We need a wearable robot arm for our science-toy range, for children of eight and up. It straps on the forearm, picks things up with a powered claw and shoots soft discs, one for each pull of a finger. We're a consumer brand and have it made under contract, 40,000 a year. It should sell for about €50, so it has to leave the factory at around €15. The children should be able to see the works moving.

It must fit a forearm up to 70 mm wide and a wrist up to 60 mm, and let the wrist bend 20° up and down. With the wrist straight, keep it within 560 mm long, 185 wide and 160 high in any claw position, and under 900 g with cells. The claw should take things up to 80 mm across, hold 100 g and close in under 1.5 s. Give it at least a dozen discs. Allow 2 N at the disc for feeding it, and no more than 12 N at the child's finger. It runs at 6 V on ordinary AA cells (14.5 by 50.5 mm at most). A parent changes them with a screwdriver, and no screw may get lost.

It has to pass EN 71 and EN 62115, so think of fingers in gears, jammed motors and what the discs do to a face. The maker is a toy moulder with a hand assembly line. Their toolroom won't build a mould with more than two slides, and the line has screwdrivers and soldering irons, no welding machines.

The designer's answer:

## What the child's arm has to carry

The part ahead of the wrist will weigh roughly 0.5 kg, with its middle about 140 mm from the hinge. That is 0.5 × 9.8 × 0.14 = 0.7 N m. A 100 g load in the shut claw, 307 mm out, adds 0.3 N m. So 1 N m acts about the wrist.

A powered wrist loses. The toy gear motor that the price allows gives 0.25 N m at stall and about a quarter of that for long, so it would need a further 16:1, another 29 g of motor and a brake. The wrist is therefore a free hinge, and the child carries the hand by a bar about 60 mm ahead of it, with some 17 N. If that tires a child of eight in trials, the hand must get lighter. The four cells go on the cuff, two on each side, where they add nothing to that moment.

## Claw below, launcher above

With the claw shut the arm is 502 mm long. A launcher in line with the claw would add its own 110 mm deck and break the 560 mm limit, so it sits on top. Fifteen discs of 4 mm make a 60 mm stack, and the magazine lid ends at 140.5 mm. Twenty discs would end at 160.5 mm.

## Fingers that stay parallel

Fingers on single pivots are cheaper. But on an 80 mm object, with pads 85 mm ahead of the pivot, each pad leans asin(40/85) = 28°. The object is squeezed out unless friction exceeds 0.53. A parallelogram for each finger keeps the pads facing each other.

The links are 48.4 mm long. Links of 60 mm would make the open claw 186 mm wide, and links of 40 mm would leave 0.8 mm each side of an 80 mm object. Ours open 98 mm and measure about 163 mm outside. The inner pivots are set back by the play of the four pins, so the pads meet tip first and lie flat under load.

## Grip with a limit

The motor turns a 12-tooth pinion and a 38-tooth wheel. The two outer links carry meshing sectors of a 37-tooth gear, so one motor drives both fingers. For long the link gets 0.25/4 × 38/12 = 0.20 N m, about 0.18 after losses. Shut, each pad then presses with 0.18/(2 × 0.048) = 1.9 N. Holding 100 g needs 1 N a pad at a friction of 0.5.

At stall the pads would reach 8 N, and a held button would soon cook the motor. So the wheel drives through a 15° cone under a 22 N spring. At a friction of 0.22 it slips at 0.22 × 22 × 0.0148/sin 15° = 0.28 N m, which is 2.9 N a pad when shut and 4.9 N on an 80 mm object. A wall round the gears and a shroud over the wheel's teeth keep fingers out, and the wall's ends stop the opening.

Gears that mesh are acetal against PA6, so like plastics don't rub. Slow pivots are moulded posts in plain bores, with about 0.25 mm of play and no bought bearings.

## One pull, one disc

A spring plunger would have to be cocked by the same finger that feeds the disc, and that finger has little force to spare. A roller does the throwing instead. A 130 motor stands beside it and drives it through 32 and 40 teeth under the deck: 12,500 × 32/40 = 10,000 rpm without load, or 16 m/s at the rim. The steady 0.8 mN m at the roller is only 0.05 N at the rim, so the spinning roller does the work, and a slide switch keeps it running before the shot.

The gap to a free idler is 40 mm for a 43 mm foam disc. The roller's 2 mm ground axle runs in two sintered bushes, lined up by two dowels. The idler turns only when a disc passes, so a moulded post will do.

The trigger moves 13.9 mm and a 38:17 lever makes that 31 mm at the pusher. The disc ends 3 to 4 mm past the point where both rollers touch it. The exit under the magazine is 5 mm high and passes one disc. At the finger, 2 N becomes 2 × 38/17 = 4.5 N. The return spring adds 2.7 to 5.5 N, an estimate still to be tested.

## Wrist, cuff and cells

Each rail ends in a 7.9 mm journal, in an 8.15 mm bore in the battery pod. Two 70° lugs on the rail swing between two 60° blocks, which leaves 25° each way. The rails leave 70 mm for the wrist, and the cuff's ribs leave 77 mm for the forearm.

Each pod cover has two captive M3 screws that go into brass inserts. A strap fuse in each pod guards against shorts. But it carries 1.2 A for good, while the launcher motor draws only 0.8 A when it jams and the claw motor 0.5 A while its clutch slips. So each motor has a smaller resettable fuse of its own, soldered under the handle's board.

The launcher's fuse trips at 0.5 A. Even at its highest resistance, 3 Ω, a jam draws 6/(7.5 + 3) = 0.57 A. Part-used cells under 5.25 V give less than 0.5 A, so the jam must be tested on those too, and a lower-trip fuse fitted if the motor overheats. The claw's trips at 0.4 A, and at 4.4 Ω it still passes 6/(5.5 + 4.4) = 0.61 A, enough to slip the clutch. It sits ahead of the buttons, so it doesn't weaken the brake of the shorted motor. At 0.2 A the two fuses take up to 0.6 and 0.9 V of the 4.5 and 4.9 V that turn the motors, which slows the roller by up to 13% and the claw by up to 18%.

## Moulds, materials and price

At 40,000 a year every plastic piece is injection moulded. Shells are ABS with walls of about 2 mm, which keeps the weight down, and 2.4 mm where the wrist's stops load them. The shell between tray and top cover is clear ABS, so the works show. The magazine is clear polycarbonate, and the pads are TPE.

Cuff and handle need two slides each and a rail one. The price settles several choices: two stock toy motors, pivots without bearings, and inner links, finger cores, pads, hinge caps and contact keepers that each serve both sides from one tool. Discs are die-cut from foam sheet.

## Wires across a moving wrist

Two wires cross the wrist inside a hinged tongue. Its nose slides on two pins along a level track, clear of the child's hand. Jaws with a 0.8 mm gap grip the 1 mm wires on either side, with a slack loop between. Four plugs of 2, 3, 4 and 5 ways meet on one board, so no two are alike.

Claw buttons and slide switches sit under the handle's lugs, beside the hand. Released, a button shorts the claw motor, which helps it to hold.

## Building it and opening it again

The claw is built into its housing first, then come the handle, the tray and the gear motor. The cuff is built with its wrists and wires, and its rails slide on the tray's tenons. The clear base, deck, magazine and top cover go on from above. Plugs, trigger and bottom trim follow from below, so taking off the trim gives access to every plug. The cells and their covers come last. Screws and solder do most of the joining. The magazine lid is solvent-bonded.

## Check against the brief

- **Size:** met, at most about 502 × 163 × 141 mm with the wrist straight.
- **Mass, 900 g:** estimated at 720 g; to be weighed.
- **Forearm and wrist:** met, with 77 and 70 mm of room.
- **Wrist bend:** met, 25° each way.
- **80 mm objects:** met, 98 mm open.
- **100 g:** grip met on paper, 1.9 N a pad at its weakest. There is no brake, so holding rests on gear friction and the shorted motor; to be tested.
- **Closing time:** 80° at 85°/s is 0.94 s without load, or 1.15 s with the fuse at its highest resistance; to be tested loaded.
- **Discs:** met, 15.
- **Finger force:** 10 N worked out, before friction; to be tested.
- **6 V on AA cells:** met, four in series, in bays 14.7 mm deep and 55 mm long.
- **Cell change:** met, the screws stay in the covers.
- **Works in view:** met, through the clear shell.
- **Slides and joining:** met, two slides at most and no welding. But one end of the strap is sewn on, so the maker must be asked, or that end closed by hook and loop.
- **EN 71 and EN 62115:** to be tested, disc energy first, then both motors jammed and the warmth of the bar round a tripped fuse. If a disc at 16 m/s is too hard on a face, the roller must slow down. A finger fits the 11 mm muzzle and can reach the spinning roller, so the muzzle must be lower. The claw's links close to about 5 mm apart, and need a cover if they pinch.
- **€15:** not costed, and to be priced before tooling. Stock motors, shared tools and plain pivots serve it.

Weak spots I accept: let go of the bar and the hand sinks to its stops. Left and right rails, pods and finger shells need separate tools.

Others stay open. The clutch runs dry, so its slip torque follows the friction of two plastics, and has to be measured. A claw button has no stop but its own switch, so it needs one if a hard push breaks that. Once the claw's fuse has tripped, the claw won't open by its button until the fuse cools, and the fingers must be pushed apart against the clutch. A child with a caught finger must manage that one-handed, or the claw needs a release.

One I don't accept: while the clutch slips, the claw motor gives more than it can for long, so a held button could overheat it. That is why its fuse trips at 0.4 A, below the 0.5 A drawn while the clutch slips, and not only at stall. Whether it trips before the motor gets too hot is to be tested, and I won't release the arm until it does.

design.py (build123d, millimetres) builds the pieces and their assembly, and ends with product, the parts list, where each made piece names the folder of its shop programs. Part 1 of 3:

FILE: design.py
"""Wearable robotic arm kit: forearm cuff with the cells, wrist hinge, motor-driven parallel claw and disc launcher."""
import math

from build123d import *

# x runs forward along the forearm and the wearer's right is -y. Outlines are lists of corners (x, y) or (x, y, radius).

# ---- Moulding and screws
WALL, THIN = 2.0, 1.6
DRAFT, SLIM = math.tan(math.radians(1)), math.tan(math.radians(0.6))  # on shells; on ribs, bosses and deep cores
PLAY = 0.25  # on the diameter of a plain pivot
BOSS_R, PILOT_R, CLEAR_R, WELL_R = 3.0, 1.15, 1.6, 3.1  # for thread-forming screws of 2.9
SMALL_PILOT_R, SMALL_CLEAR_R = 0.875, 1.2  # for those of 2.2
STOUT = 2.4  # walls that carry the wrist's stops
SCREW, LONG_SCREW, SHORT_SCREW, WRIST_SCREW = 9.5, 13, 6.5, 16

# ---- Cuff
CUFF_FOOT, FLANK, FLANK_TOP, SHOULDER, CROWN, ROOF = 34, 46, 90, 106, 112, 109.4
CUFF_SIDE = [(-308, 20), (-187.7, 20), (-189, 78), (-195, SHOULDER, 22), (-303, SHOULDER, 14), (-307, 84)]
CUFF_HEM = [(-330, 10), (-170, 10), (-170, 45), (-188, 45, 6), (-203, CUFF_FOOT, 14), (-330, CUFF_FOOT)]
CUFF_SECTION = [(FLANK, 20), (FLANK, FLANK_TOP), (42.5, SHOULDER, 2)]
CUFF_ROOM = [(44.4, 20), (43.6, 89.7), (40.8, SHOULDER - WALL)]
CUFF_ARCH = [(44.6, 20), (43, 66, 20), (37, 80, 10), (28, 83, 2), (26.5, 89)]
CREST = [(-185.5, 22, 3), (-215, 36, 45), (-252, 43, 70), (-292, 34, 45), (-317, 11, 20)]
CREST_LEVELS = [(89, 0), (90.5, 0.03), (107, 2.4), (CROWN, 6.2)]
HUB_X, EYELET_X, ROSETTE, CREST_HOSE = -254, -293, (-210, 12.5), (-271, -228, 26.5)
CREST_POCKET = [(-225, 2.5, 1), (-197, 2.5, 1), (-197, 17, 1), (-215, 25, 1), (-230, 20, 1)]
CREST_GROOVE = [(-268, 21.5), (-277, 21.5), (-277, 27), (-290, 24.5, 20), (-306, 7, 10)]
FLANK_NUTS = [(-293, 96.5), (-210, 96.5)]
LINER_Z, LINER_SCREWS = 89, [(x, y) for x in (-284, -222) for y in (-18, 18)]
CUFF_GRIP, BRIDGE_GRIP, GRIP_GAP = (-213, 21.5, 95.5), (-67, 0, 78.5), 0.8  # jaws that squeeze the wires either side of the wrist
STRAP_X, STRAP_W, STRAP_T, STRAP_SLOT, STRAP_BAR, STRAP_RIB = -250, 25, 1.3, 39.5, 48.2, 17
LEDGE_FOOT, LEDGE_OUT = 78, 48.6  # a rim on each flank, over its pod

# ---- Pods, drawn in side view with z pointing outward
POD_X, POD_Z, POD_FACE, PANEL = -243, 64, 65, 63.3
POD = [(-297, 43, 4), (-186.5, 43, 4), (-186, 66, 20), (-198, 88, 14), (-287, 88, 12), (-297, 68, 20)]
POD_BLISTER = [(-274, 84), (-208, 84), (-211, 90, 5), (-228, 96.5, 40), (-256, 96.5, 40), (-271, 90.5, 5)]
POD_SCREWS = [(POD_X + x, 56) for x in (-42, 42)]
POD_MOUNTS, MOUNT_TOP = [(POD_X + x, 76) for x in (-36, 36)], 53
POD_FLOOR, POD_POST, POD_WELL, POD_WIRE = FLANK + 1.2, 53.2, 59.1, (POD_X + 36, 65)
CAPTIVE_D, CAPTIVE_L, CAPTIVE_THREAD, CAPTIVE_NECK_R, INSERT_R, INSERT_L = 3, 10, 4, 1.1, 2, 4  # M3 captive screw and M3 heat-set insert
CELL_D, CELL_L, CELL_PITCH = 14.3, 50.3, 15.4  # IEC LR6 (AA), 14.5 x 50.5 at most
CELL_Z = POD_FLOOR + CELL_D / 2
CONTACT_T, CONTACT_W, CONTACT_H, CONTACT_R, CELL_SPRING = 0.4, 12, 10.8, 0.8, 5
CELL_SPRING_D, CELL_SPRING_WIRE = 5.5, 0.5
DIMPLE_D, DIMPLE_H, DIMPLE_X = 3, 0.7, (CELL_D - CONTACT_H) / 2  # meets a cell's plus, or centres the spring
FUSE_L, FUSE_W, FUSE_T = 21, 5, 0.9  # strap PTC
BAY = CELL_L + CELL_SPRING + DIMPLE_H + 2 * CONTACT_T
BAY_TOP = POD_FLOOR + CONTACT_H

# ---- Wave washer, as sold
WAVE_OD = 14  # outer diameter
WAVE_ID = 8.2  # inner diameter
WAVE_T = 0.15  # sheet thickness
WAVE_HIGH = 0.6  # working height, as drawn

# ---- Wrist, rails and tongue
WRIST, WRIST_SWING, KNUCKLE_R, JOURNAL_R = (-145.5, 62.5), 25, 15, 3.95
RAIL_IN, RAIL_OUT, KNUCKLE_OUT, KNUCKLE_BORE, KNUCKLE_FLOOR, EYE_T = 35.2, 48, 62, 13.2, 5.4, 3.6
STOP_IN, STOP_OUT, STOP_TOP, STOP_ARC, STOP_AIMS = 7.4, 12.6, 56, 70, (-90, 90)  # two lugs on each rail, between two in the knuckle
KNUCKLE_IN = RAIL_OUT + WAVE_HIGH
JOURNAL_END = KNUCKLE_IN + KNUCKLE_FLOOR + 0.02
RAIL_FOOT, RAIL_TOP, RAIL_LUG = 72, 85, -88.5
RAIL = [(-77.3, RAIL_FOOT), (-77.3, RAIL_TOP), (-126, RAIL_TOP), (-131, 92.5, 4), (-153, 92.5, 19), (-167, 73, 12), (-163, 62), (-156, 62), (-150, RAIL_FOOT)]
RAIL_RECESS = [(-131, 81), (-131, 86, 2), (-133.5, 89, 2), (-151.5, 89, 15), (-163.5, 72, 2.5), (-156, 71), (-148, 81, 5)]
RAIL_SCREWS, RAIL_SCREW_Y, TENON_END = (-100, -120), 40, -124.5  # each rail is a sleeve on a tenon of the tray
TONGUE_PIVOT, TONGUE_W, TONGUE_FOOT, TONGUE_TOP, TONGUE_END = (-193, 96), 11.6, 77, 86.5, -104
TONGUE_BACK = [(TONGUE_END - 0.3, TONGUE_TOP), (-147, TONGUE_TOP, 12), (-168, 100.5, 14), (-197, 100.5, 4)]
TONGUE_BELLY = [(-200, 91.5), (-172, 91.5, 8), (-150, TONGUE_FOOT, 12), (-100, TONGUE_FOOT)]
TONGUE_BUTTON, GROOVE, GROOVE_END = -112, (78.85, 82.15), -143  # the groove lies between the tongue and its floor
NOSE_PIN, NOSE_PIN_R, TONGUE_WELL = (-107, 83), 1.8, 79  # the tongue's nose runs level on two pins, clear of the hand
BRIDGE_SCREWS, BRIDGE_SLOT, BRIDGE_WINDOW, TRACK = [(-127, -18.7), (-127, 18.7)], (-117.5, -95.5, 21, 25.6), -117, (-120, -90)

# ---- Tray and claw housing
FLOOR, TRAY_FOOT, TRAY_RIM, BRIDGE, BRIDGE_TOP, TRAY_BACK = 12, 38.5, 50, 74, 85, -43
TRAY_FLOOR = TRAY_FOOT + WALL
PAN = [(65, 16.5, 3), (52.5, 35.5, 3), (44.5, 42.5, 3), (34, 47.5, 3), (14, 54, 3), (TRAY_BACK, 54, 3)]
RAMP = [(-77.5, BRIDGE), (-62, BRIDGE, 18), (-40, TRAY_FOOT)]
RAMP_TOP = [(-39, TRAY_FOOT), (-39.5, TRAY_RIM), (-42, 56, 6), (-58, BRIDGE_TOP, 14), (-77.5, BRIDGE_TOP)]
RAMP_RIB = [(-76, 30), (-76, 84), (-60, 84, 12), (-38.5, 47, 14), (-23.5, 42), (-23.3, 30)]
RAMP_FLARE = [(-49.5, 30), (-49.3, 69), (-37, 53.5, 10), (-28, 49.6), (-27.8, 30)]
BRIDGE_PLAN = [(-76, 35), (-128, 35, 3), (-148, 20, 3)]
PALM = [(73.5, 11.5, 5), (64.5, 19.5), (55, 33, 20), (5, 51.3, 70), (-24, 54.3, 60), (TRAY_BACK - 0.5, 54, 3)]
TRIM = [(74.7, 12.5, 10), (56, 34.2, 22), (5, 52.6, 70), (-44.7, 57, 4)]
PILLAR_SCREW, NOSE_X = (-34, 45.5), 58
TRAY_SCREWS = [PILLAR_SCREW, (PILLAR_SCREW[0], -PILLAR_SCREW[1]), (NOSE_X, 0)]
TRIM_SCREWS = [(-34, 31), (-34, -31), (NOSE_X, 0)]
HOUSING_BACK, HATCH, LEAD_PORT = -42, (-26.5, -6.5, 8, 37), (-22, -10, 30.5, 37.3)  # the plugs drop through the port, and are reached by the hatch
BASE_SCREWS = [(x, side * y) for x, y in ((52.5, 35.8), (-44, 27)) for side in (-1, 1)]
DECK_SCREWS = [(x, side * y) for x, y in ((48, 16.7), (-47, 18.5)) for side in (-1, 1)]
COVER_SCREWS, COVER_BACK_SCREWS = [(41, -30.5), (41, 30.5)], [(-61, -14), (-61, 14)]

# ---- Claw: two parallelograms, drawn for the right side
CLAW_Z, LINK_H, LINK_W, LINK_EYE, PIVOT_R = 27, 8, 6, 5.1, 3
LINK_LOW, LINK_TOP = CLAW_Z - LINK_H / 2, CLAW_Z + LINK_H / 2
SECTOR_TEETH, WHEEL_TEETH, PINION_TEETH, CLAW_MODULE, SHIFT, BACKLASH = 37, 38, 12, 1, 0.3, 0.1
OUTER_PIVOT, PIN_STEP, LINK_L, LINK_AIM = (28.5, -CLAW_MODULE * SECTOR_TEETH / 2), (25.5, 9), 48.4, -79.3
FINGER_AT = (OUTER_PIVOT[0] + LINK_L * math.cos(math.radians(LINK_AIM)), OUTER_PIVOT[1] + LINK_L * math.sin(math.radians(LINK_AIM)))
FRONT_PIN = (FINGER_AT[0] + PIN_STEP[0], FINGER_AT[1] + PIN_STEP[1])
INNER_AIM = LINK_AIM + math.degrees(2 * PLAY / LINK_L)  # sets the inner pivot back by the play of four pins: the pads meet tip first, and lie flat under the grip
INNER_PIVOT = (FRONT_PIN[0] - LINK_L * math.cos(math.radians(INNER_AIM)), FRONT_PIN[1] - LINK_L * math.sin(math.radians(INNER_AIM)))
CLAW_OPEN, LINK_GROOVE = -5, 1.6
GUARD_R, GUARD_TOP, GUARD_APEX = 21.8, 32, (2.3, 0)  # a wall round the gears keeps fingers out, and its ends stop the open links
PINION_X = OUTER_PIVOT[0] - math.sqrt((CLAW_MODULE * (WHEEL_TEETH + PINION_TEETH) / 2) ** 2 - OUTER_PIVOT[1] ** 2)
WHEEL_AIM = math.degrees(math.atan2(-OUTER_PIVOT[1], PINION_X - OUTER_PIVOT[0]))
WHEEL_LOW, WHEEL_WEB, WHEEL_TOP, SHROUD_TOP, SHROUD_R = 15, 19.5, 20.6, 21.8, 20  # a smooth shroud covers the wheel's teeth
CLUTCH_SEAT, CLUTCH_SHAFT_R, CONE_R, CONE_ANGLE, CONE_TIP, CONE_ROOT = 14, 3.5, 15.3, 15, 18, 22.5  # cone clutch, whose tip stays off the wheel's floor when the wheel swells
PINION_JOURNAL_R, CLUTCH_SPRING_D, CLUTCH_SPRING_WIRE = 2.5, 13, 1
TT_W, TT_T, TT_NOSE, TT_TAIL, TT_END, TT_SHAFT, TT_FLAT, TT_OUT = 22.5, 18.8, 11.3, -26.3, -52, 5.4, 3.7, 9  # TT gear motor
TT_TOP, TT_AIM, TT_PEG = 54, 30, -11

# ---- Finger, from its rear pin; z from its middle plane
FINGER = [(-9, -8), (-7, -13, 2), (20, -15.2, 60), (32.5, -13.2), (34.7, -9.2), (50.5, -3.2), (54.5, -5.8, 6), (63, -4.8, 6), (66, 1), (71.5, 0.3),
          (74, -7, 6), (89, -3.8), (101, -2.6, 12), (107.8, 7, 6), (107.6, 11.4), (61, 11.4), (57, 14, 4), (51, 10.8), (36.5, 11.4), (31, 16.3, 5), (-6, 16.3, 3.5), (-7, 6)]
FINGER_BODY = [(-10, -7.3), (12, -10.6, 40), (29, -11, 30), (55, -2.2), (57.3, 11), (37, 12.5), (31, 18), (-9, 18)]
FINGER_RIDGE = [(-9.5, -7.6), (13, -10.4), (29, -10), (27, 4), (17, 6), (6, 3.8), (-8, 1)]
FINGER_TIP = [(70, 12.6), (71, 1.5), (74, -7.2, 6), (88, -3.8, 10), (97.8, 4), (97.8, 12.6)]
FINGER_STEP = [(86, -3), (99.5, -1, 10), (105.6, 7.5, 4), (105.6, 12.6), (86, 12.6)]
FINGER_RECESS = [(74.2, 9, 1.5), (75, -3.6, 3.5), (94.5, 4.6, 2.5), (94.5, 9, 1.5)]
FINGER_RELIEF = [(34, 7.4, 2), (33.5, -3.6, 2), (51, 3, 2), (51, 7.4, 2)]
FINGER_MOUTH = [(-12, -4), (-4, -5.7), (20, -5.7), (33, 2), (33, 20), (-12, 20)]
CORE_T, KNUCKLE, TIP_SCREW, PLATE, KEY_H = 2, (58.5, 4.3), (81, 2.5), (11.5, 13.3), 5.7
PAD_X, PAD_TEETH, PAD_PITCH, PAD_H, PAD_TIP = 84.5, 10, 2.5, 20, 17.5

# ---- Handle: a bar between two lugs, closed from below by its floor
HANDLE_TOP, HANDLE_SEAM, HANDLE_FOOT, HANDLE_BACK = 44, 26, 20.5, -95.5
HANDLE = [(-96.4, 10), (-20, 10), (-20, 42.6), (-70, HANDLE_TOP), (-87, HANDLE_TOP, 5), (-95, 35, 6)]
HANDLE_APRON = [(-95.3, 19, 6.5), (TRAY_BACK - 0.2, 21.5), (TRAY_BACK - 0.1, HANDLE_SEAM), (HANDLE_BACK, HANDLE_SEAM)]
HANDLE_W, LUG_IN, LUG_CREASE, HANDLE_CAP, BAR_FRONT, BAR_SEAM, CAP_BORE = 52, 37.5, (-65, 38.5), (-87.5, 25.8), -76, 45, 2.8
PILLAR_FRONT, PILLAR_OUT, HANDLE_SCREWS = -26.4, 51.4, [(-85, -15), (-85, 15)]  # each lug runs on into a pillar of the housing
CONTROLS_Y, CLAW_SWITCH_XS, SLIDE_X = 45, (-82.7, -69), -52  # under each lug, beside the hand: open, close and a slide switch
BUTTON_R, BUTTON_FACE, BUTTON_SEAT, BUTTON_TOP = 3.4, 18, 23.3, 24.3
BOARD, BOARD_T = [(-78.6, 40.2, 1), (-43.8, 40.2, 1), (-43.8, 48.9, 1), (-91.3, 48.9, 1)], 1.6
LEAD_PADS, LEAD_HOLE, WIRE_D = [(-85, 32 - 2.5 * k) for k in range(5)], 0.9, 1  # thin-walled 26 AWG wire

# ---- Plug board, face down in the housing
PLUG_BOARD, PLUG_BOARD_L, PLUG_BOARD_W, PLUG_BOARD_HOLE = (-16.5, 19, 24), 36, 24, 14.5
PLUG_BOARD_SCREWS = [(PLUG_BOARD[0] + side * PLUG_BOARD_HOLE, PLUG_BOARD[1]) for side in (-1, 1)]
SOCKETS = {"Cell": (3, 4, -7), "Claw": (2, -5, 7), "Launcher": (4, 4, 5), "Handle": (5, -5, -5)}  # ways, x, y: no two plugs are alike
SOCKET_PITCH, SOCKET_H, SOCKET_HOLE, PLUG_END = 2, 6, 0.75, 8  # JST PH

# ---- Microswitch, as sold
MICRO_HX = -5.4  # lever's hinge along x
MICRO_HY = 5.3  # lever's hinge above the mounting holes
MICRO_REACH = 10.8  # lever's length from its hinge
MICRO_LIFT = 12.5  # lever's slope at rest
MICRO_WIDE = 3.2  # lever width
MICRO_L = 12.8  # case length
MICRO_H = 6.5  # case height
MICRO_T = 5.8  # case thickness
MICRO_BELOW = 1.5  # mounting holes above the case's foot
MICRO_PITCH = 6.5  # between the mounting holes
MICRO_HOLE = 2  # mounting hole
MICRO_PX = -1.5  # plunger from the middle, along x
MICRO_PD = 1.6  # plunger diameter
MICRO_TX = [-5.08, 0, 5.08]  # terminals along x
MICRO_TERM_W = 1.2  # terminal width
MICRO_TERM_L = 3.5  # terminal length
MICRO_TERM_T = 0.5  # terminal thickness
MICRO_FREE, MICRO_OPERATE, MICRO_STOP = 7.8, 6.4, 5.8  # the lever's tip above the holes: at rest, where it switches, and at its end
MICRO_SWING = 10.5  # of the lever, from rest to its end
OVERTRAVEL = MICRO_OPERATE - MICRO_STOP - 0.05
BUTTON_TRAVEL = MICRO_FREE - MICRO_OPERATE + OVERTRAVEL  # a button has no stop but its own switch, so it passes the operating point wherever that lies

# ---- Slide switch, as sold
SLIDE_L = 12.7  # body length along the travel
SLIDE_W = 6.9  # body width
SLIDE_H = 8  # body height, along the lever
SLIDE_TURN = 0  # 0: lever up from the board, 90: lever level with the board
SLIDE_MID = 4.0  # height of the body's middle above the board
SLIDE_LEVER = 8  # how far the lever stands out
SLIDE_LEVER_X = 4  # lever size along the travel
SLIDE_LEVER_Y = 3  # lever size across
SLIDE_TRAVEL = 4  # travel from one position to the next
SLIDE_WAYS = 2  # positions
SLIDE_PINS = [[-4.7, 0], [0, 0], [4.7, 0]]  # pins' places on the board, x and y
SLIDE_PEGS = []  # x of the frame's solder legs, if it has them
SLIDE_PIN = 1.2  # pin width

# ---- The switches on the handle's board
SWITCH_HOLE, BOARD_Z = 1.6, BUTTON_TOP + MICRO_FREE + MICRO_BELOW
CLAW_SWITCHES = [(x, side * CONTROLS_Y) for side in (-1, 1) for x in CLAW_SWITCH_XS]
BUTTONS = [(x + MICRO_HX + MICRO_REACH - 0.4, y) for x, y in CLAW_SWITCHES]
SLIDES = [(SLIDE_X, CONTROLS_Y), (SLIDE_X, -CONTROLS_Y)]  # main, launcher
CLAW_SWITCH_PINS = [[(x + dx, y) for dx in MICRO_TX] for x, y in CLAW_SWITCHES]
SLIDE_SWITCH_PINS = [[(x + dx, y) for dx, _ in SLIDE_PINS] for x, y in SLIDES]
MOTOR_FUSE_W, MOTOR_FUSE_L, MOTOR_FUSE_T, MOTOR_FUSE_PITCH = 7.4, 12.7, 3.1, 5.1  # radial PTC, laid flat under the board
CLAW_FUSE, LAUNCHER_FUSE = (-85, 5.7), (-85, -23)
MOTOR_FUSE_PINS = [(x + side * MOTOR_FUSE_PITCH / 2, y + 1) for x, y in (CLAW_FUSE, LAUNCHER_FUSE) for side in (-1, 1)]

# ---- Launcher
DECK, BASE_Z, DECK_SEAT, MAGAZINE_X, CHANNEL = 74, 60, 67.6, -17, 21.8
DECK_BOX = [(-42, -24, 2), (35.5, -24, 2), (35.5, 51.8, 17.5), (-28.3, 51.8, 16), (-28.3, 24), (-42, 24, 2)]
DECK_DOWELS, DOWEL_R = [(1.5, 48.8), (29.5, 14)], 1.25  # line up the roller's two bushes
BASE_BACK = [(0, 60), (-27, 60), (-27, 54.2), (-41.4, 50.3), (-41.4, 45.6), (-45.4, 44), (-45.4, 31.8), (-50.4, 31.8)]  # follows the tray's ramp
BUSH_R, BUSH_L, BUSH_ZS, AXLE_R, AXLE_GRIP = 2, 3, (60.8, 70.8), 1, 0.025  # sintered bushes 2 x 4 x 3; wheels have the 1.95 bore of toy gears on their 2 mm shafts
DISC_D, DISC_T, DISCS, NIP = 43, 4, 15, 40
ROLLER_R, IDLER_R, ROLLER_X, ROLLER_LOW, ROLLER_TOP, AXLE_L, AXLE_TOP = 15.5, 6, 16.5, 74.8, 84.5, 22, 83.1
ROLLER_AT, IDLER_AT = (ROLLER_X, NIP / 2 + ROLLER_R - 0.5), (ROLLER_X, -NIP / 2 - IDLER_R - 0.5)
FAST_MODULE, MOTOR_TEETH, ROLLER_TEETH, FAST_LOW, FAST_TOP, FAST_RECESS = 0.8, 32, 40, 66, 70, 1.3
MOTOR_Y, MOTOR_D, MOTOR_FLATS, MOTOR_L, MOTOR_TAB = 36.2, 20.1, 15.1, 25, 6.6  # 130 motor
MOTOR_AT = (ROLLER_X - math.sqrt((FAST_MODULE * (MOTOR_TEETH + ROLLER_TEETH) / 2 + 0.05) ** 2 - (MOTOR_Y - ROLLER_AT[1]) ** 2), MOTOR_Y)
MOTOR_AIM = math.degrees(math.atan2(ROLLER_AT[1] - MOTOR_Y, ROLLER_X - MOTOR_AT[0]))
MAGAZINE_POSTS, POST_TOP = [(x, side * y) for x, y in ((-33, 23), (-1.5, 26.5)) for side in (-1, 1)], 86
MAGAZINE_R, MAGAZINE_BORE, MAGAZINE_FOOT, MAGAZINE_BACK, MAGAZINE_TOP, LID_WRAP = 24.7, 21.8, DECK + 5, 130.3, 137.5, 160
MAGAZINE_MOUTH = MAGAZINE_BORE + (MAGAZINE_TOP - MAGAZINE_FOOT) * SLIM  # the bore's radius at its foot
LEVER_PIVOT, LEVER_ARM, LEVER_TAIL, LEVER_T, KNOB_R, STUB_R, STROKE = (-35, 29.5), 38, 17, 4, 2.5, 2.2, 31  # between trigger and pusher
LEVER_SWING, PULL = 2 * math.degrees(math.asin(STROKE / 2 / LEVER_ARM)), STROKE * LEVER_TAIL / LEVER_ARM
LEVER_HEAD = (LEVER_PIVOT[0] - STROKE / 2, LEVER_PIVOT[1] + LEVER_ARM * math.cos(math.radians(LEVER_SWING / 2)))
LEVER_FOOT = (LEVER_PIVOT[0] + PULL / 2, LEVER_PIVOT[1] - LEVER_TAIL * math.cos(math.radians(LEVER_SWING / 2)))
TRIGGER_W, TRIGGER_T, TRIGGER_TOP, STEM_W, STEM_LOW, STEM_END, FORK, PRONG = 13, 3, 33, 9, 5, 3.4, KNOB_R + 0.15, 3  # one finger wide
SPRING_POST, SPRING_POST_R, SPRING_Z, TRIGGER_SPRING_D, TRIGGER_SPRING_WIRE = 48, 1.5, 5, 4.6, 0.5
PAWL_X, PUSHER_NOSE, PUSHER_W = -41.5, -27, 8  # the pawl returns clear of the stack with the linkage's play taken up, so that the next disc drops
PAWL_SLOT_END = -7.9
COVER_LOW, COVER_TOP, COVER_WALL, NOTCH_Z = 88, 111.5, 1.8, 77.4
COVER = [(59.5, 27.2, 3), (47.5, 30.5, 5), (44, 36.5, 5), (37.5, 42.5, 12), (27, 54, 16), (-24, 54, 20), (-40, 46, 6), (-52, 29, 10), (-73, 23, 3)]
COVER_SHOULDER = [(-62, 55), (45, 55), (-3, 106), (-14, 111), (-38, 111), (-51, 96)]
PIPE_X, PIPE_R = -12, 47.5


# ---- Features. Each gives a solid, which join, cut or keep applies to the part being built.
def join(*solids):
    add(list(solids))


def cut(*solids):
    add(list(solids), mode=Mode.SUBTRACT)


def keep(solid):
    add(solid, mode=Mode.INTERSECT)


def both(half):
    """An outline from its half at +y."""
    return [*half, *((p[0], -p[1], *p[2:]) for p in reversed(half))]


def arch(half):
    """A section (y, z) from its half at +y."""
    return [*half, *((-p[0], *p[1:]) for p in reversed(half))]


def pair(*solids):
    """Features and their mirror images on the other side of y = 0."""
    return [*solids, *(s.mirror(Plane.XZ) for s in solids)]


def rect(x0, x1, y0, y1, r=0):
    return [(x0, y0, r), (x1, y0, r), (x1, y1, r), (x0, y1, r)]


def rect_section(r0, r1, z0, z1):
    return [(r0, z0), (r1, z0), (r1, z1), (r0, z1)]


def polar(r, degrees, at=(0, 0)):
    return at[0] + r * math.cos(math.radians(degrees)), at[1] + r * math.sin(math.radians(degrees))


def strip(a, b, width, r=0):
    """The outline of a rib from a to b."""
    aim = math.degrees(math.atan2(b[1] - a[1], b[0] - a[0]))
    return [(*polar(width / 2, aim + turn, end), r) for end, turn in ((a, -90), (b, -90), (b, 90), (a, 90))]


def hexagon(at, r):
    return [(*polar(r, 60 * k, at), 1) for k in range(6)]


def corners(outline, z, inset, insets):
    """Start, end, centre and turn of each corner, moved inward by inset. A radius that any of the insets uses up is left sharp."""
    if sum(a[0] * b[1] - a[1] * b[0] for a, b in zip(outline, outline[1:] + outline[:1])) < 0:
        outline = outline[::-1]
    points, found = [Vector(p[0], p[1], z) for p in outline], []
    for k, point in enumerate(points):
        u, v = (point - points[k - 1]).normalized(), (points[(k + 1) % len(points)] - point).normalized()
        n, m = Vector(-u.Y, u.X), Vector(-v.Y, v.X)
        turn, r = math.atan2(u.cross(v).Z, u.dot(v)), (*outline[k], 0)[2]
        side, tip = math.copysign(1, turn), point + (n + m) * (inset / (1 + n.dot(m)))
        r = r - side * inset if r and all(r - side * d > 0.15 for d in insets) else 0
        run = r * math.tan(abs(turn) / 2)
        found.append((tip - u * run, tip + v * run, tip - u * run + n * (side * r), math.degrees(turn) if r else 0, v))
    for (_, end, _, _, v), (start, *_) in zip(found, found[1:] + found[:1]):
        assert (start - end).dot(v) > 1e-4, f"the side after {end} is used up"
    return [c[:4] for c in found]


def stack(outline, *levels):
    """An outline extruded through levels (z, inset): draft and chamfers in one feature, with true planes and cones."""
    rings, faces = [corners(outline, z, d, [d for _, d in levels]) for z, d in levels], []
    for low, high in zip(rings, rings[1:]):
        for k, (start, end, centre, turn) in enumerate(low):
            if turn:
                faces.append(Face.revolve(Edge.make_line(start, high[k][0]), abs(turn), Axis(centre, (0, 0, turn))))
            faces.append(Face(Wire.make_polygon([low[k - 1][1], start, high[k][0], high[k - 1][1]])))
    for ring in (rings[0], rings[-1]):
        edges = []
        for k, (start, end, centre, turn) in enumerate(ring):
            edges.append(Edge.make_line(ring[k - 1][1], start))
            if turn:
                edges.append(Edge.make_three_point_arc(start, centre + (start - centre).rotate(Axis.Z, turn / 2), end))
        faces.append(Face(Wire(edges)))
    return Solid(Shell(faces))


def room(outline, levels, wall):
    """The hollow of a stack, open at its first level."""
    up = math.copysign(1, levels[-1][0] - levels[0][0])
    normals = [Vector(abs(b[0] - a[0]), a[1] - b[1]).normalized() for a, b in zip(levels, levels[1:])] + [Vector(0, -1)]
    moves = [(n + m) * (wall / (1 + n.dot(m))) for n, m in zip(normals, normals[1:])]
    inner = [(z + up * move.Y, d + move.X) for (z, d), move in zip(levels[1:], moves)]
    lean = normals[0].Y / normals[0].X
    return stack(outline, (levels[0][0] - up, levels[0][1] + wall / normals[0].X + lean), *inner)


def block(outline, root, tip, edge=0, draft=SLIM, inset=0):
    """A pad or pocket that has its size at z = root and narrows toward z = tip, where its edge may be chamfered."""
    up, taper = math.copysign(1, tip - root), inset + (abs(tip - root) - edge) * draft
    return stack(outline, (root, inset), *([(tip - up * edge, taper)] if edge else []), (tip, taper + edge))


def blend(solid, r, foot=None):
    """The solid with its sharp edges rounded, but for those at z = foot."""
    solid, sides = solid.solid(), {}
    for face in solid.faces():
        for edge in face.edges():
            sides.setdefault(edge, []).append(face.normal_at(edge @ 0.5))
    sharp = [edge for edge, normals in sides.items() if normals[0].dot(normals[-1]) < 0.97]
    return solid.fillet(r, [edge for edge in sharp if foot is None or any(abs((edge @ u).Z - foot) > 0.01 for u in (0, 0.5, 1))])


def across(profile, y0, y1, inset=0):
    """A side profile (x, z) extruded from y0 to y1."""
    return Plane.XZ * stack(profile, (-y1, inset), (-y0, inset))


def along(section, x0, x1):
    """A section (y, z) extruded from x0 to x1."""
    return Plane.YZ * stack(section, (x0, 0), (x1, 0))


def turned(profile, at=(0, 0), start=0, angle=360):
    """A profile (r, z) revolved about the upright through at."""
    with BuildPart(mode=Mode.PRIVATE) as feature:
        with BuildSketch(Plane((*at, 0), x_dir=(*polar(1, start), 0), z_dir=(*polar(1, start - 90), 0))):
            Polygon(*profile, align=None)
        revolve(axis=Axis((*at, 0), (0, 0, 1)), revolution_arc=angle)
    return feature.solid()


def post(at, r, root, tip, edge=0):
    """A drafted boss, or the hole of a core pin, with radius r at its tip."""
    up = math.copysign(1, tip - root)
    return turned([(0, root), (r + abs(tip - root) * SLIM, root), *([(r, tip - up * edge)] if edge else []), (r - edge, tip), (0, tip)], at)


def pin(at, r, root, tip, edge=0):
    """A straight pin or hole, with a lead-in at its tip."""
    up = math.copysign(1, tip - root)
    return turned([(0, root), (r, root), *([(r, tip - up * edge)] if edge else []), (r - edge, tip), (0, tip)], at)


def pilot(at, mouth, floor, r=PILOT_R):
    """The hole of a thread-forming screw, with its lead-in."""
    way = math.copysign(1, floor - mouth)
    return turned([(0, mouth), (r + 0.35, mouth), (r, mouth + way * 0.5), (r - abs(floor - mouth) * SLIM, floor), (0, floor)], at)


def rod(a, b, r):
    """A round bar from point a to point b."""
    way = Vector(b) - Vector(a)
    with BuildPart(mode=Mode.PRIVATE) as feature:
        with BuildSketch(Plane(a, z_dir=way)):
            Circle(r)
        extrude(amount=way.length)
    return feature.solid()


def sector(r0, r1, root, tip, at, aim, arc):
    """A drafted piece of a ring, arc degrees long about aim."""
    lean = abs(tip - root) * SLIM
    ring = turned([(r0, root), (r1, root), (r1 - lean, tip), (r0 + lean, tip)], at, aim - 90, 180)
    return ring & block([at, *(polar(3 * r1, aim + turn, at) for turn in (-arc / 2, 0, arc / 2))], root, tip)


def ring_of(count, solid, at=(0, 0), start=0):
    return [solid.rotate(Axis((*at, 0), (0, 0, 1)), start + 360 * k / count) for k in range(count)]


def gear(module, teeth, shift=0, phase=0, span=None):
    """The face of a spur gear of 20 degrees with a tooth at phase; span (first tooth, last tooth) gives a sector."""
    pitch, alpha = module * teeth / 2, math.radians(20)
    base, tip, root = pitch * math.cos(alpha), pitch + module * (1 + shift), pitch - module * (1.25 - shift)
    involute = lambda a: math.tan(a) - a
    half = lambda r: math.degrees((math.pi / 2 + 2 * shift * math.tan(alpha) - BACKLASH / module) / teeth + involute(alpha) - involute(math.acos(min(1, base / r))))
    flank, step, edges = [max(base, root), (max(base, root) + tip) / 2, tip], 360 / teeth, []
    numbers = range(span[0], span[1] + 1) if span else range(teeth)
    for aim in (phase + k * step for k in numbers):
        for side in (-1, 1):
            edges.append(Edge.make_three_point_arc(*(polar(r, aim + side * half(r)) for r in flank)))
            if root < base:
                edges.append(Edge.make_line(polar(root, aim + side * half(root)), polar(base, aim + side * half(base))))
        edges.append(Edge.make_line(polar(tip, aim - half(tip)), polar(tip, aim + half(tip))))
        edges.append(Edge.make_line(polar(root, aim + half(root)), polar(root, aim + step - half(root))))
    if span:
        edges += [Edge.make_line((0, 0), polar(root, phase + k * step - half(root))) for k in (span[0], span[1] + 1)]
    return Face(Wire(edges))


def teeth_from(face, z0, z1):
    with BuildPart(mode=Mode.PRIVATE) as feature:
        with BuildSketch(Plane.XY.offset(z0)):
            add(face)
        extrude(amount=z1 - z0)
    return feature.solid()


def mirrored(part, plane):
    with BuildPart() as other:
        join(part.solid().mirror(plane))
    return other.part


def pad_gap(turn):
    """How far the right pad's front tooth is from the centre plane, with the outer link turned so far."""
    rear = polar(LINK_L, LINK_AIM + turn, OUTER_PIVOT)
    reach, step = math.dist(rear, INNER_PIVOT), math.hypot(*PIN_STEP)
    toe = math.atan2(INNER_PIVOT[1] - rear[1], INNER_PIVOT[0] - rear[0]) % math.tau - math.acos((step**2 + reach**2 - LINK_L**2) / (2 * step * reach)) - math.atan2(PIN_STEP[1], PIN_STEP[0])
    return -rear[1] - (PAD_X + (PAD_TEETH / 2 - 0.39) * PAD_PITCH) * math.sin(toe) - PAD_TIP * math.cos(toe)


CLAW_SHUT = min((k / 100 for k in range(7000, 8000)), key=lambda turn: abs(pad_gap(turn)))
RIGHT, LEFT = Plane.XZ.location, Plane((0, 0, 0), x_dir=(-1, 0, 0), z_dir=(0, 1, 0)).location  # for pieces drawn in side view
TT_PLAN = Pos(PINION_X, 0) * Rot(0, 0, TT_AIM)


# ---- Cuff
def ribbed_hose(x0, x1, y, z, ribs=16):
    step = (x1 - x0 - 5) / ribs
    line = [(r, (k + f) * step) for k in range(ribs) for r, f in ((2.9, 0), (3.7, 0.35), (3.7, 0.65))]
    hose = turned([(0, -0.3), *line, (2.9, ribs * step), (3.3, ribs * step + 1.5), (1.2, x1 - x0), (0, x1 - x0)], angle=180)
    return Plane((x0, y, z), x_dir=(0, 1, 0), z_dir=(1, 0, 0)) * hose


def make_cuff():
    field, (hose_x0, hose_x1, hose_y) = CROWN - 1.2, CREST_HOSE
    with BuildPart() as cuff:
        join(blend(across(CUFF_SIDE, -60, 60) & along(arch(CUFF_SECTION), -320, -180), 1.6, foot=20), blend(stack(both(CREST), *CREST_LEVELS), 2, foot=LINER_Z))
        join(*pair(*(RIGHT * block(hexagon(at, 5.6), 41, FLANK + 0.9, 0.5) for at in FLANK_NUTS)))
        join(block(rect(-192, -184, -16, 16, 1.5), 89, 105.5, 1), block(rect(-192, -182.3, -14.2, 14.2, 1), 89, 104.6, 0.6))  # collar round the tongue
        hollow = (across(CUFF_SIDE, -60, 60, WALL) & along(arch(CUFF_ROOM), -320, -180)) + stack(both(CREST), (88, 2), (106.3, 4.3), (ROOF, 6.7))
        cut(hollow, along(arch(CUFF_ARCH), -330, -170) & block(rect(-330, -170, -43.9, 43.9), 10, 95), across(CUFF_HEM, -60, 60))
        cut(*pair(*(RIGHT * post(at, 2.7, FLANK + 1, FLANK - 1) for at in FLANK_NUTS)))
        # relief on the crest
        cut(block(both(CREST_GROOVE), CROWN, field, 0.5), *pair(block(CREST_POCKET, CROWN, field, 0.6)))
        join(turned([(0, 110), (24, 110), (24, 111.2), (18.2, 116), (16.4, 116), (14.6, 113), (10.4, 113), (9.6, 114.6), (5, 114.6), (4, 113.6), (0, 113.6)], (HUB_X, 0)),
             turned([(3.4, 110), (7.4, 110), (7.4, 112.4), (6.4, 113.4), (4.6, 113.4), (3.4, 112)], (EYELET_X, 0)),
             *pair(turned([(2.8, 110), (6.4, 110), (6.4, 111.8), (5.5, 112.8), (3.9, 112.8), (2.8, 111.5)], ROSETTE)))
        join(*pair(*(block(strip(polar(5, aim, ROSETTE), polar(9.3, aim, ROSETTE), 2.4), 110, 112.2, 0.5) for aim in (30, 150, 200))),
             *pair(block(strip(polar(6, 60, (EYELET_X, 0)), polar(15, 60, (EYELET_X, 0)), 2.4), 110, 112.4, 0.5)))
        join(*pair(ribbed_hose(hose_x0, hose_x1, hose_y, CROWN - 0.3)))
        cut(block([(HUB_X + x, y, 0.5) for x, y in ((-8.6, 0), (0, -3.6), (8.6, 0), (0, 3.6))], 114.7, 113.8))
        ledge = block(POD, FLANK - 0.5, LEDGE_OUT, 0.4, inset=-1.6) & block(rect(-310, -180, LEDGE_FOOT, 100), FLANK - 0.5, LEDGE_OUT)
        join(*pair(*(RIGHT * part for part in (ledge - [block(outline, LEDGE_OUT + 1, FLANK - 1, inset=-0.25) for outline in (POD, POD_BLISTER)]).solids())))
        cut(turned([(0, 109), (21.5, 109), (17.4, 113.4), (15, 111), (0, 111)], (HUB_X, 0)), *pair(block(rect(hose_x0 + 2, hose_x1 - 4, hose_y - 1.3, hose_y + 1.3), 109, 112.6, 0.6)))
        # liner bosses and the seats of the tongue's pins
        join(*(post(at, BOSS_R, 110, LINER_Z + WALL) for at in LINER_SCREWS), *pair(block(rect(-199, -187, TONGUE_W + 0.45, TONGUE_W + 3.85), 110, 93.8) & hollow.translate((0.6, 0, 0.6))))
        px, pz = TONGUE_PIVOT
        cut(*(pilot(at, LINER_Z + WALL, 108.6) for at in LINER_SCREWS), across([(px - 2.2, 90), (px + 2.2, 90), (px + 2.1, pz + 2.1, 1.9), (px - 2.1, pz + 2.1, 1.9)], -16, 16),
            block(rect(-189.9, -178, -TONGUE_W - 0.5, TONGUE_W + 0.5), 85, 103.2))
        # pod bosses, wire holes with their gutters and jaws, and strap slots over a thick bar that two ribs tie to the roof
        (gx, gy, gz), rib = CUFF_GRIP, lambda x, foot, y: block(rect(x - 1.2, x + 1.2, y, 50), 105, foot) & along([(30, foot), (45, foot), (44.6, 89.8), (41.6, 105), (30, 105)], -300, -190)
        join(*pair(RIGHT * block(rect(STRAP_X - 35, STRAP_X + 35, CUFF_FOOT + 0.01, STRAP_SLOT, 1.5), FLANK - 0.5, STRAP_BAR, 0.6),
                   *(rib(STRAP_X + side * STRAP_RIB, CUFF_FOOT + 1, 38.6) for side in (-1, 1)), block(rect(gx - 1.05, gx + 1.05, gy - 2.5, gy + 2.5), 110, gz + GRIP_GAP / 2),
                   *(rib(POD_WIRE[0] + side * 3.2, POD_WIRE[1] - 4, 39.6) & hollow.translate((0, 0.6, 0.6)) for side in (-1, 1))))
        join(*pair(*(RIGHT * post(at, BOSS_R, FLANK - 0.5, MOUNT_TOP) for at in POD_MOUNTS)))
        cut(*pair(*(RIGHT * pilot(at, MOUNT_TOP, FLANK - 1.1) for at in POD_MOUNTS), RIGHT * pin(POD_WIRE, 2, 43, FLANK + 1),
                  across(rect(STRAP_X - STRAP_W / 2 - 1, STRAP_X + STRAP_W / 2 + 1, STRAP_SLOT, STRAP_SLOT + 3, 0.6), 43, FLANK + 0.1)))
    return cuff.part


def saddle(at, half, length, root):
    """The lower jaw for wires that run along x: its cheeks keep them under the upper jaw."""
    x, y, z = at
    return block(rect(x - length / 2, x + length / 2, y - half - 1.4, y + half + 1.4), root, z + 1.6) - block(rect(x - length, x + length, y - half, y + half), z + 1.7, z - GRIP_GAP / 2)


def make_cuff_liner():  # keeps the wires and the tongue's pins in the cuff
    (px, pz), (gx, gy, gz) = TONGUE_PIVOT, CUFF_GRIP
    with BuildPart() as liner:
        join(block(both([(-200, TONGUE_W + 0.5), (-190, TONGUE_W + 0.5), (-190, 17), (-215, 33, 10), (-290, 33, 14), (-299, 14, 8)]), LINER_Z + WALL, LINER_Z, 0.8))
        join(*pair(block(rect(px - 1.9, px + 1.9, TONGUE_W + 0.6, TONGUE_W + 3.7), LINER_Z + 1, pz - 2.1)),
             *pair(block(rect(-288, -226, 25, 26.2), LINER_Z + 1, LINER_Z + 5), Pos(gx, gy) * Rot(0, 0, 90) * saddle((0, 0, gz), 1.15, 3, LINER_Z + 1)))
        cut(*(pin(at, CLEAR_R, 80, 100) for at in LINER_SCREWS))
    return liner.part


def make_strap():
    side = [(33.3, 18.4), (44.9, 27.5), (STRAP_BAR + 0.7, 33), (STRAP_BAR + 0.7, STRAP_SLOT + 0.7), (43.4, STRAP_SLOT + 0.7), (43.4, 28.1), (24, 13)]
    path = [Vector(p) for p in arch(side)]
    normals = [Vector((a - b).Y, (b - a).X).normalized() for a, b in zip(path, path[1:])]
    moves = [(n + m) * (STRAP_T / 2 / (1 + n.dot(m))) for n, m in zip(normals[:1] + normals, normals + normals[-1:])]
    sag = [30 if abs(p.X) < 25 else 0 for p in path]
    band = [(*tuple(p + move * way)[:2], r and r + way * STRAP_T / 2) for way in (1, -1) for p, move, r in list(zip(path, moves, sag))[::way]]
    with BuildPart() as strap:
        join(along(band, STRAP_X - STRAP_W / 2, STRAP_X + STRAP_W / 2))
    return strap.part


# ---- Pods
def make_right_pod_base():
    wx, wz = WRIST
    steps = [(rect(-194, -180.5, wz - 14, wz + 14, 4), FLANK, 60.5), (rect(-186, -176.5, wz - 11, wz + 11, 3), FLANK, 59.4)]
    lanes = [POD_Z - CELL_PITCH / 2, POD_Z + CELL_PITCH / 2]
    x0, x1, wall_top, rim = POD_X - BAY / 2, POD_X + BAY / 2, BAY_TOP, KNUCKLE_OUT - 0.3
    with BuildPart() as base:
        join(block(POD, FLANK, POD_FLOOR, inset=THIN + 0.4), *(blend(block(*step), 1.8, foot=FLANK) for step in steps), block(rect(-182, -157, wz - 8, wz + 8), KNUCKLE_IN, 58.4, 2.6),
             turned([(0, KNUCKLE_IN), (KNUCKLE_R + 0.1, KNUCKLE_IN), (KNUCKLE_R - 0.14, rim), (0, rim)], WRIST))
        # thicker floor and ribs behind the neck, and a rib to the rear mount
        join(block([(-213.5, 45.4), (-192, 45.4), (-192, 72), (-195.2, 77), (-203, 82), (-213.5, 82)], FLANK, POD_FLOOR + STOUT),
             *(block(rect(x, -192.2, z - 1.6, z + 1.6), POD_FLOOR, 57) for x, z in ((-214, 50.2), (-197.4, POD_SCREWS[1][1]), (-203.8, 73.5))),
             block(rect(POD_MOUNTS[0][0] + 2, x0 - 1, 75.6, 79.6), POD_FLOOR - 0.1, MOUNT_TOP + 1))
        cut(block(rect(-191.4, -183.1, wz - 11.2, wz + 11.2, 2.4), FLANK - 1, 58, 0.8), block(rect(-186, -179.1, wz - 8.2, wz + 8.2, 1.5), FLANK - 1, 56.9, 0.8),
            block(rect(-182, -161, wz - 5.4, wz + 5.4), FLANK - 1, 56, 1.7))
        # knuckle: bearing, and two hollow blocks that stop the rail's lugs
        floor = KNUCKLE_IN + KNUCKLE_FLOOR
        well = [(0, floor), (STOP_IN - 0.37, floor), (STOP_IN - 0.3, KNUCKLE_IN - 0.1), (KNUCKLE_BORE - (rim - KNUCKLE_IN) * DRAFT, KNUCKLE_IN - 0.1), (KNUCKLE_BORE, rim), (0, rim)]
        cut(turned(well, WRIST), pin(WRIST, JOURNAL_R + PLAY / 2, 40, floor + 1))
        arc = 180 - STOP_ARC - 2 * WRIST_SWING
        join(*(sector(STOP_IN - 0.6, KNUCKLE_BORE + 0.5, KNUCKLE_IN, STOP_TOP + 0.2, WRIST, aim + 90, arc) for aim in STOP_AIMS))
        cut(*(sector(STOP_IN + 1.4, STOP_OUT - 0.2, STOP_TOP + 0.3, KNUCKLE_IN + STOUT, WRIST, aim + 90, arc - 24) for aim in STOP_AIMS))
        # bay for two AA cells, with slots for the contacts, whose lips keep a reversed cell off the dimple
        join(block(rect(x0 - 1.6, x1 + 1.6, POD_Z - CELL_PITCH - 1.1, POD_Z + CELL_PITCH + 1.1, 1), POD_FLOOR - 0.1, wall_top))
        lip, half = CONTACT_T + 1.12, CONTACT_W / 2
        cut(block(rect(x0 + lip, x1 - lip, POD_Z - CELL_PITCH + 0.25, POD_Z + CELL_PITCH - 0.25), wall_top + 0.1, POD_FLOOR))
        for x, way, y in [(x, way, y) for x, way in ((x0, 1), (x1, -1)) for y in lanes]:
            cut(stack(rect(x, x + way * (CONTACT_T + 0.05), y - half - 0.05, y + half + 0.05), (POD_FLOOR, 0), (wall_top + 0.1, -0.11)),
                block(rect(x + way * 0.1, x + way * 3, y - half + 1.2, y + half - 1.2), wall_top + 0.1, POD_FLOOR))
        cut(*(block(rect(x1 - 1, x1 + 3, y - 1.2, y + 1.2), wall_top + 0.1, wall_top - 3) for y in lanes),
            block(rect(x0 - 3, x0 + 0.25, POD_Z - FUSE_L / 2 - 0.4, POD_Z + FUSE_L / 2 + 0.4), wall_top + 0.1, wall_top - FUSE_W - 0.3))
        join(block(rect(x0 + 9, x1 - 9, POD_Z - 0.6, POD_Z + 0.6), POD_FLOOR - 0.1, POD_FLOOR + 3.5))
        join(*(post(at, BOSS_R + 1.5, POD_FLOOR - 0.1, MOUNT_TOP + WALL) for at in POD_MOUNTS), *(post(at, INSERT_R + 2.3, POD_FLOOR - 0.1, POD_POST) for at in POD_SCREWS))
        cut(*(post(at, BOSS_R + 0.12, FLANK - 1, MOUNT_TOP) for at in POD_MOUNTS), *(pin(at, CLEAR_R, FLANK, 60) for at in POD_MOUNTS),
            *(pin(at, INSERT_R, POD_POST + 0.1, POD_FLOOR + 0.2) for at in POD_SCREWS), post(POD_WIRE, 2.4, 52, 45))
    return base.part


def make_left_pod_base():
    return mirrored(make_right_pod_base(), Plane.YZ)


def make_right_pod_cover(tapped=CAPTIVE_D):
    levels, blister = [(FLANK, 0), (61, 0.3), (POD_FACE, 3.6)], [(FLANK, 0), (52, 0.15), (55, 2)]
    panel = rect(POD_X - 31.5, POD_X + 31.5, 48, 81, 13)
    with BuildPart() as cover:
        join(blend(stack(POD, *levels), 2.5, foot=FLANK), blend(stack(POD_BLISTER, *blister), 1.6, foot=FLANK))
        cut(room(POD, levels, THIN), block(POD_BLISTER, FLANK - 1, 51.4, inset=THIN))
        join(stack(panel, (POD_FACE - 1, -1.2), (PANEL - 1.4, 0.8)))
        cut(stack(panel, (POD_FACE, 0), (PANEL, 1.6)), block([(-265, 88.8, 1), (-222, 88.8, 1), (-230, 94, 4), (-256, 94, 4)], 55, 53))
        join(*(turned([(0, 52.5), (2.5, 52.5), (2.3, 54.6), (1.3, 55.8), (0, 56.1)], (POD_X + x, 91.4)) for x in (-9, 0, 9)))
        for side in (-1, 1):  # ribbed hoses
            spots = [polar(19, 66 - 7.4 * k, (20.5, 63)) for k in range(8)]
            bed = [(POD_X + side * (x + 0.2), y - 0.8) for x, y in (polar(19, aim, (20.5, 63)) for aim in (10, 23, 36, 49, 62))]
            join(block([*bed, *((x + side * 5, y + 1.7) for x, y in bed[::-1])], POD_FACE - 0.5, POD_FACE + 0.5, 0.3))
            join(*(block(strip((POD_X + side * (x - 0.2), y - 1), (POD_X + side * (x + 5.6), y + 1), 1.5), POD_FACE - 0.5, POD_FACE + 1.2, 0.4) for x, y in spots[1:]))
        join(*(block(hexagon(at, 5.8), POD_FACE - 0.5, POD_FACE + 2.4, 0.6) for at in POD_SCREWS), *(post(at, WELL_R + 1.3, POD_FACE - 0.5, POD_WELL - THIN) for at in POD_SCREWS),
             *(post(at, 3.1, POD_WELL - 1, POD_POST) for at in POD_SCREWS))
        # the floor of each well is tapped M3: a screw's thread is run through it, and undone it hangs there by its neck
        cut(*(post(at, WELL_R, 70, POD_WELL) for at in POD_SCREWS), *(pin(at, tapped / 2, 50, 62) for at in POD_SCREWS), *(post(at, CLEAR_R + 0.2, 50, POD_WELL - THIN) for at in POD_SCREWS),
            block(rect(-194.3, -180, WRIST[1] - 14.3, WRIST[1] + 14.3, 4), FLANK - 1, 60.7))
    return cover.part


def make_left_pod_cover(tapped=CAPTIVE_D):
    return mirrored(make_right_pod_cover(tapped), Plane.YZ)


def make_contact_keeper():  # stays on when the cells are changed: it holds the contacts in, and covers the fuse and the wires
    mount, z = POD_MOUNTS[1][0] - POD_X, POD_MOUNTS[1][1]
    with BuildPart() as keeper:
        join(block(arch([(mount - 4, POD_Z - 17.8, 1.5), (mount + 0.6, 52, 1), (mount + 0.6, 61), (mount + 3.6, 63, 1), (mount + 3.6, z + 3, 3), (mount - 3, POD_Z + 17.8, 3)]), BAY_TOP, BAY_TOP + THIN),
             *(post((side * mount, z), BOSS_R, BAY_TOP + 0.5, MOUNT_TOP + WALL) for side in (-1, 1)))
        cut(block(rect(0.95 - BAY / 2, BAY / 2 - 0.95, POD_Z - CELL_PITCH + 0.2, POD_Z + CELL_PITCH - 0.2, 0.5), BAY_TOP + THIN, BAY_TOP), *(pin((side * mount, z), CLEAR_R, 50, 62) for side in (-1, 1)))
    return keeper.part

def make_hinge_cap():  # keyed and screwed to the rail's journal, it keeps the knuckle on
    r, skirt, foot = KNUCKLE_R - 0.14, KNUCKLE_BORE - 0.35, JOURNAL_END - KNUCKLE_OUT
    with BuildPart() as cap:
        join(turned([(0, -1.4), (skirt - 0.1, -1.4), (skirt, 0), (r, 0), (r, 0.8), (r - 0.7, 1.5), (11.2, 1.5), (9.4, 0.1), (7.2, 0.1), (6.6, 1.8), (4.8, 1.8), (4.2, 0.8), (0, 0.8)]))
        join(*ring_of(8, turned([(11.7, 1), (13.9, 1), (13.6, 2.4), (12, 2.4)], start=6, angle=33)))
        # boss, thrust ribs and key
        join(post((0, 0), JOURNAL_R - 0.45, -1, foot), *ring_of(4, block(rect(2, STOP_IN - 0.9, -0.9, 0.9), -1, foot)), block(rect(-3.3, 3.3, -0.7, 0.7), foot + 0.5, foot - 1))
        cut(pilot((0, 0), foot, -1), pin((0, 0), CLEAR_R + 0.1, foot - 2, foot))
    return cap.part


def make_contact_plate():
    dimple = lambda z: turned([(0, z), (DIMPLE_D / 2 + DIMPLE_H, z), (DIMPLE_D / 2, z + DIMPLE_H), (0, z + DIMPLE_H)], (DIMPLE_X, 0))
    with BuildPart() as plate:
        with BuildSketch():
            RectangleRounded(CONTACT_H, CONTACT_W, CONTACT_R)
        extrude(amount=CONTACT_T)
        join(dimple(CONTACT_T))
        cut(dimple(0))
    return plate.part


def coil(outer, wire, length):
    with BuildPart() as spring:
        with BuildSketch():
            Circle(outer / 2)
            Circle(outer / 2 - wire, mode=Mode.SUBTRACT)
        extrude(amount=length)
    return spring.part


def make_cell_spring():
    return coil(CELL_SPRING_D, CELL_SPRING_WIRE, CELL_SPRING)


# ---- Wrist
def make_right_rail():
    eye = RAIL_OUT - EYE_T
    with BuildPart() as rail:
        join(blend(block(RAIL, RAIL_IN, RAIL_OUT, 2.2), 1.2, foot=RAIL_IN), block(rect(RAIL_LUG - 4.8, RAIL_LUG + 4.8, RAIL_TOP - 1, 92, 1), RAIL_IN, 44.5, 0.8))
        hollow = block([(-70, RAIL_FOOT), (-70, RAIL_TOP), *RAIL[2:]], RAIL_IN - 1, RAIL_OUT - STOUT, inset=STOUT - SLIM)
        cut(hollow - block(RAIL_RECESS, RAIL_OUT, RAIL_OUT - 4, inset=-2.6, draft=0.05), block(rect(RAIL_LUG - 3.2, RAIL_LUG + 3.2, RAIL_TOP, 90.4), RAIL_IN - 1, 42.8))
        land = block(RAIL, eye + 0.5, RAIL_IN, inset=-0.13) - hollow  # under the eye the wall leans the other way
        join(post(WRIST, KNUCKLE_R - 0.14, eye, RAIL_OUT, 0.5), land & pin(WRIST, KNUCKLE_R - 0.11, RAIL_IN, eye))
        cut(block(RAIL_RECESS, RAIL_OUT, RAIL_OUT - 2.2, 0.8))
        join(block([(-130, 80), (-130, 84.5), (-149.5, 84.5, 8), (-158.5, 72), (-155, 70), (-147.5, 80)], RAIL_OUT - 2.5, RAIL_OUT - 0.5, 0.5))
        # journal with its keyway, and stop lugs
        join(post(WRIST, JOURNAL_R - 0.06, RAIL_OUT - 1, JOURNAL_END, 0.3), *(sector(STOP_IN, STOP_OUT, RAIL_OUT - 1, STOP_TOP, WRIST, aim, STOP_ARC) for aim in STOP_AIMS))
        cut(*(sector(STOP_IN + 1.6, STOP_OUT - 1.6, STOP_TOP + 0.1, RAIL_OUT + 0.5, WRIST, aim, STOP_ARC - 22) for aim in STOP_AIMS))
        cut(post(WRIST, CLEAR_R, JOURNAL_END + 1, eye - 1), block(rect(WRIST[0] - 5, WRIST[0] + 5, WRIST[1] - 0.82, WRIST[1] + 0.82), JOURNAL_END + 0.1, JOURNAL_END - 1.3), *rail_screw_holes())
    return rail.part


def rail_screw_holes():
    return [Plane.XZ * pin((x, RAIL_SCREW_Y), CLEAR_R, 2 - RAIL_FOOT, -RAIL_FOOT - STOUT - 0.2) for x in RAIL_SCREWS]


def make_left_rail():
    return mirrored(make_right_rail(), Plane.YZ)


def make_tongue():
    back = [*TONGUE_BACK, (-197.5, 60), (TONGUE_END + 0.2, 60)]
    belly = [*TONGUE_BELLY, (-100, 50), (-200, 50)]
    px, pz = TONGUE_PIVOT
    with BuildPart() as tongue:
        join(Plane.XZ * stack([(-95, TONGUE_TOP), *back[1:-1], (-95, 60)], (-TONGUE_W, 2.4), (2.4 - TONGUE_W, 0), (TONGUE_W - 2.4, 0), (TONGUE_W, 2.4)))
        keep(block(rect(-200, TONGUE_END, -TONGUE_W + 0.02, TONGUE_W - 0.02), TONGUE_FOOT - 1, 105))
        span = across([(-181, 80), (-143, 80), (-143, TONGUE_TOP), (-149, 95), (-170, 105), (-178, 103), (-181, 100)], -12, 12)
        join(*(across(back, y - 1.3, y + 1.3, -1.3) & span for y in (-5.6, 0, 5.6)), post((TONGUE_BUTTON, 0), 3.2, TONGUE_TOP - 1, TONGUE_TOP + 1.8, 0.8),
             block(rect(TONGUE_BUTTON - 0.7, TONGUE_BUTTON + 0.7, -2.2, 2.2), TONGUE_TOP, TONGUE_TOP + 2.6, 0.3))
        cut(across(belly, -15, 15), across([(-90, TONGUE_TOP), *TONGUE_BACK[1:3], (-210, 100.5), (-210, 60), (-90, 60)], -12, 12, 1.8) & block(rect(-215, -85, -8.4, 8.4), 70, 105))
        join(post((TONGUE_BUTTON, 0), 2.4, TONGUE_TOP - 1, TONGUE_WELL + THIN), *pair(rod((px, 10, pz), (px, TONGUE_W + 3.8, pz), 2)))
        cut(pilot((TONGUE_BUTTON, 0), TONGUE_WELL + THIN, TONGUE_TOP + 0.4, SMALL_PILOT_R), block(rect(GROOVE_END, -100, -14, 14), TONGUE_FOOT - 1, GROOVE[0]))
        cut(*pair(block(rect(GROOVE_END - 0.1, -100, TONGUE_W - 1.95, 14), TONGUE_FOOT - 1, GROOVE[1])))
        join(*pair(rod((NOSE_PIN[0], 9, NOSE_PIN[1]), (NOSE_PIN[0], TONGUE_W + 3, NOSE_PIN[1]), NOSE_PIN_R)))
    return tongue.part


def make_tongue_floor():
    with BuildPart() as floor:
        join(block(rect(GROOVE_END + 0.15, TONGUE_END, -TONGUE_W, TONGUE_W, 0.6), GROOVE[0], TONGUE_FOOT), post((TONGUE_BUTTON, 0), 3.7, GROOVE[0] - 0.5, TONGUE_WELL + THIN))
        cut(post((TONGUE_BUTTON, 0), 2.4, 76, TONGUE_WELL), pin((TONGUE_BUTTON, 0), SMALL_CLEAR_R, 70, 82))
    return floor.part


def make_bridge_cover():  # clear; it keeps the tongue's pins on their track and covers the wires' slack
    way, hood, front = TONGUE_W + 0.6, 91.2, -75.4
    with BuildPart() as cover:
        join(block(both([(front, 34.8, 1), (-126, 34.8, 3), (-132, 29, 3), (-132, 0.5)]), BRIDGE_TOP, BRIDGE_TOP + WALL, 0.6),
             block(rect(-110, TRACK[1] + 3.8, -way - 1.9, way + 1.9, 1.5), BRIDGE_TOP + 1, hood + 1.8, 0.8))
        cut(block(rect(-140, TRACK[1] + 2, -way, way, 1), BRIDGE_TOP - 1, hood), *(pin(at, CLEAR_R, 80, 90) for at in BRIDGE_SCREWS))
        join(block(rect(front - 2, -70, -5, 5, 1), BRIDGE_TOP, BRIDGE_TOP - 1.8))  # tucks under the top cover
    return cover.part


# ---- Hand
def tt_well(inset, root, tip):
    return TT_PLAN * block(rect(TT_END - 0.4, TT_NOSE + 0.25, -TT_W / 2 - 0.25, TT_W / 2 + 0.25, 4), root, tip, inset=inset)


def rail_tenon():  # a ribbed box that fills the right rail
    low, top, side = RAIL_FOOT + STOUT, RAIL_TOP - STOUT - 0.1, RAIL_OUT - STOUT - 0.3
    box = (RIGHT * block(rect(-130, -70, low, top), RAIL_IN - 1.5, side + 1, inset=-1.5 * SLIM)) & block(rect(TENON_END, -76, -side, -30), low, top + 1)
    screws = [(x, -RAIL_SCREW_Y) for x in RAIL_SCREWS]
    bosses = [solid for x, y in screws for solid in (post((x, y), BOSS_R, low, top + 2), block(rect(x - 0.9, x + 0.9, -side, -30), low, top + 2))]
    pocket = block(rect(TENON_END + 1.8, -77.6, STOUT + 0.1 - side, -RAIL_IN), top + 1, low + WALL) - bosses
    return box - pocket - [pilot(at, low, top + 0.1) for at in screws]
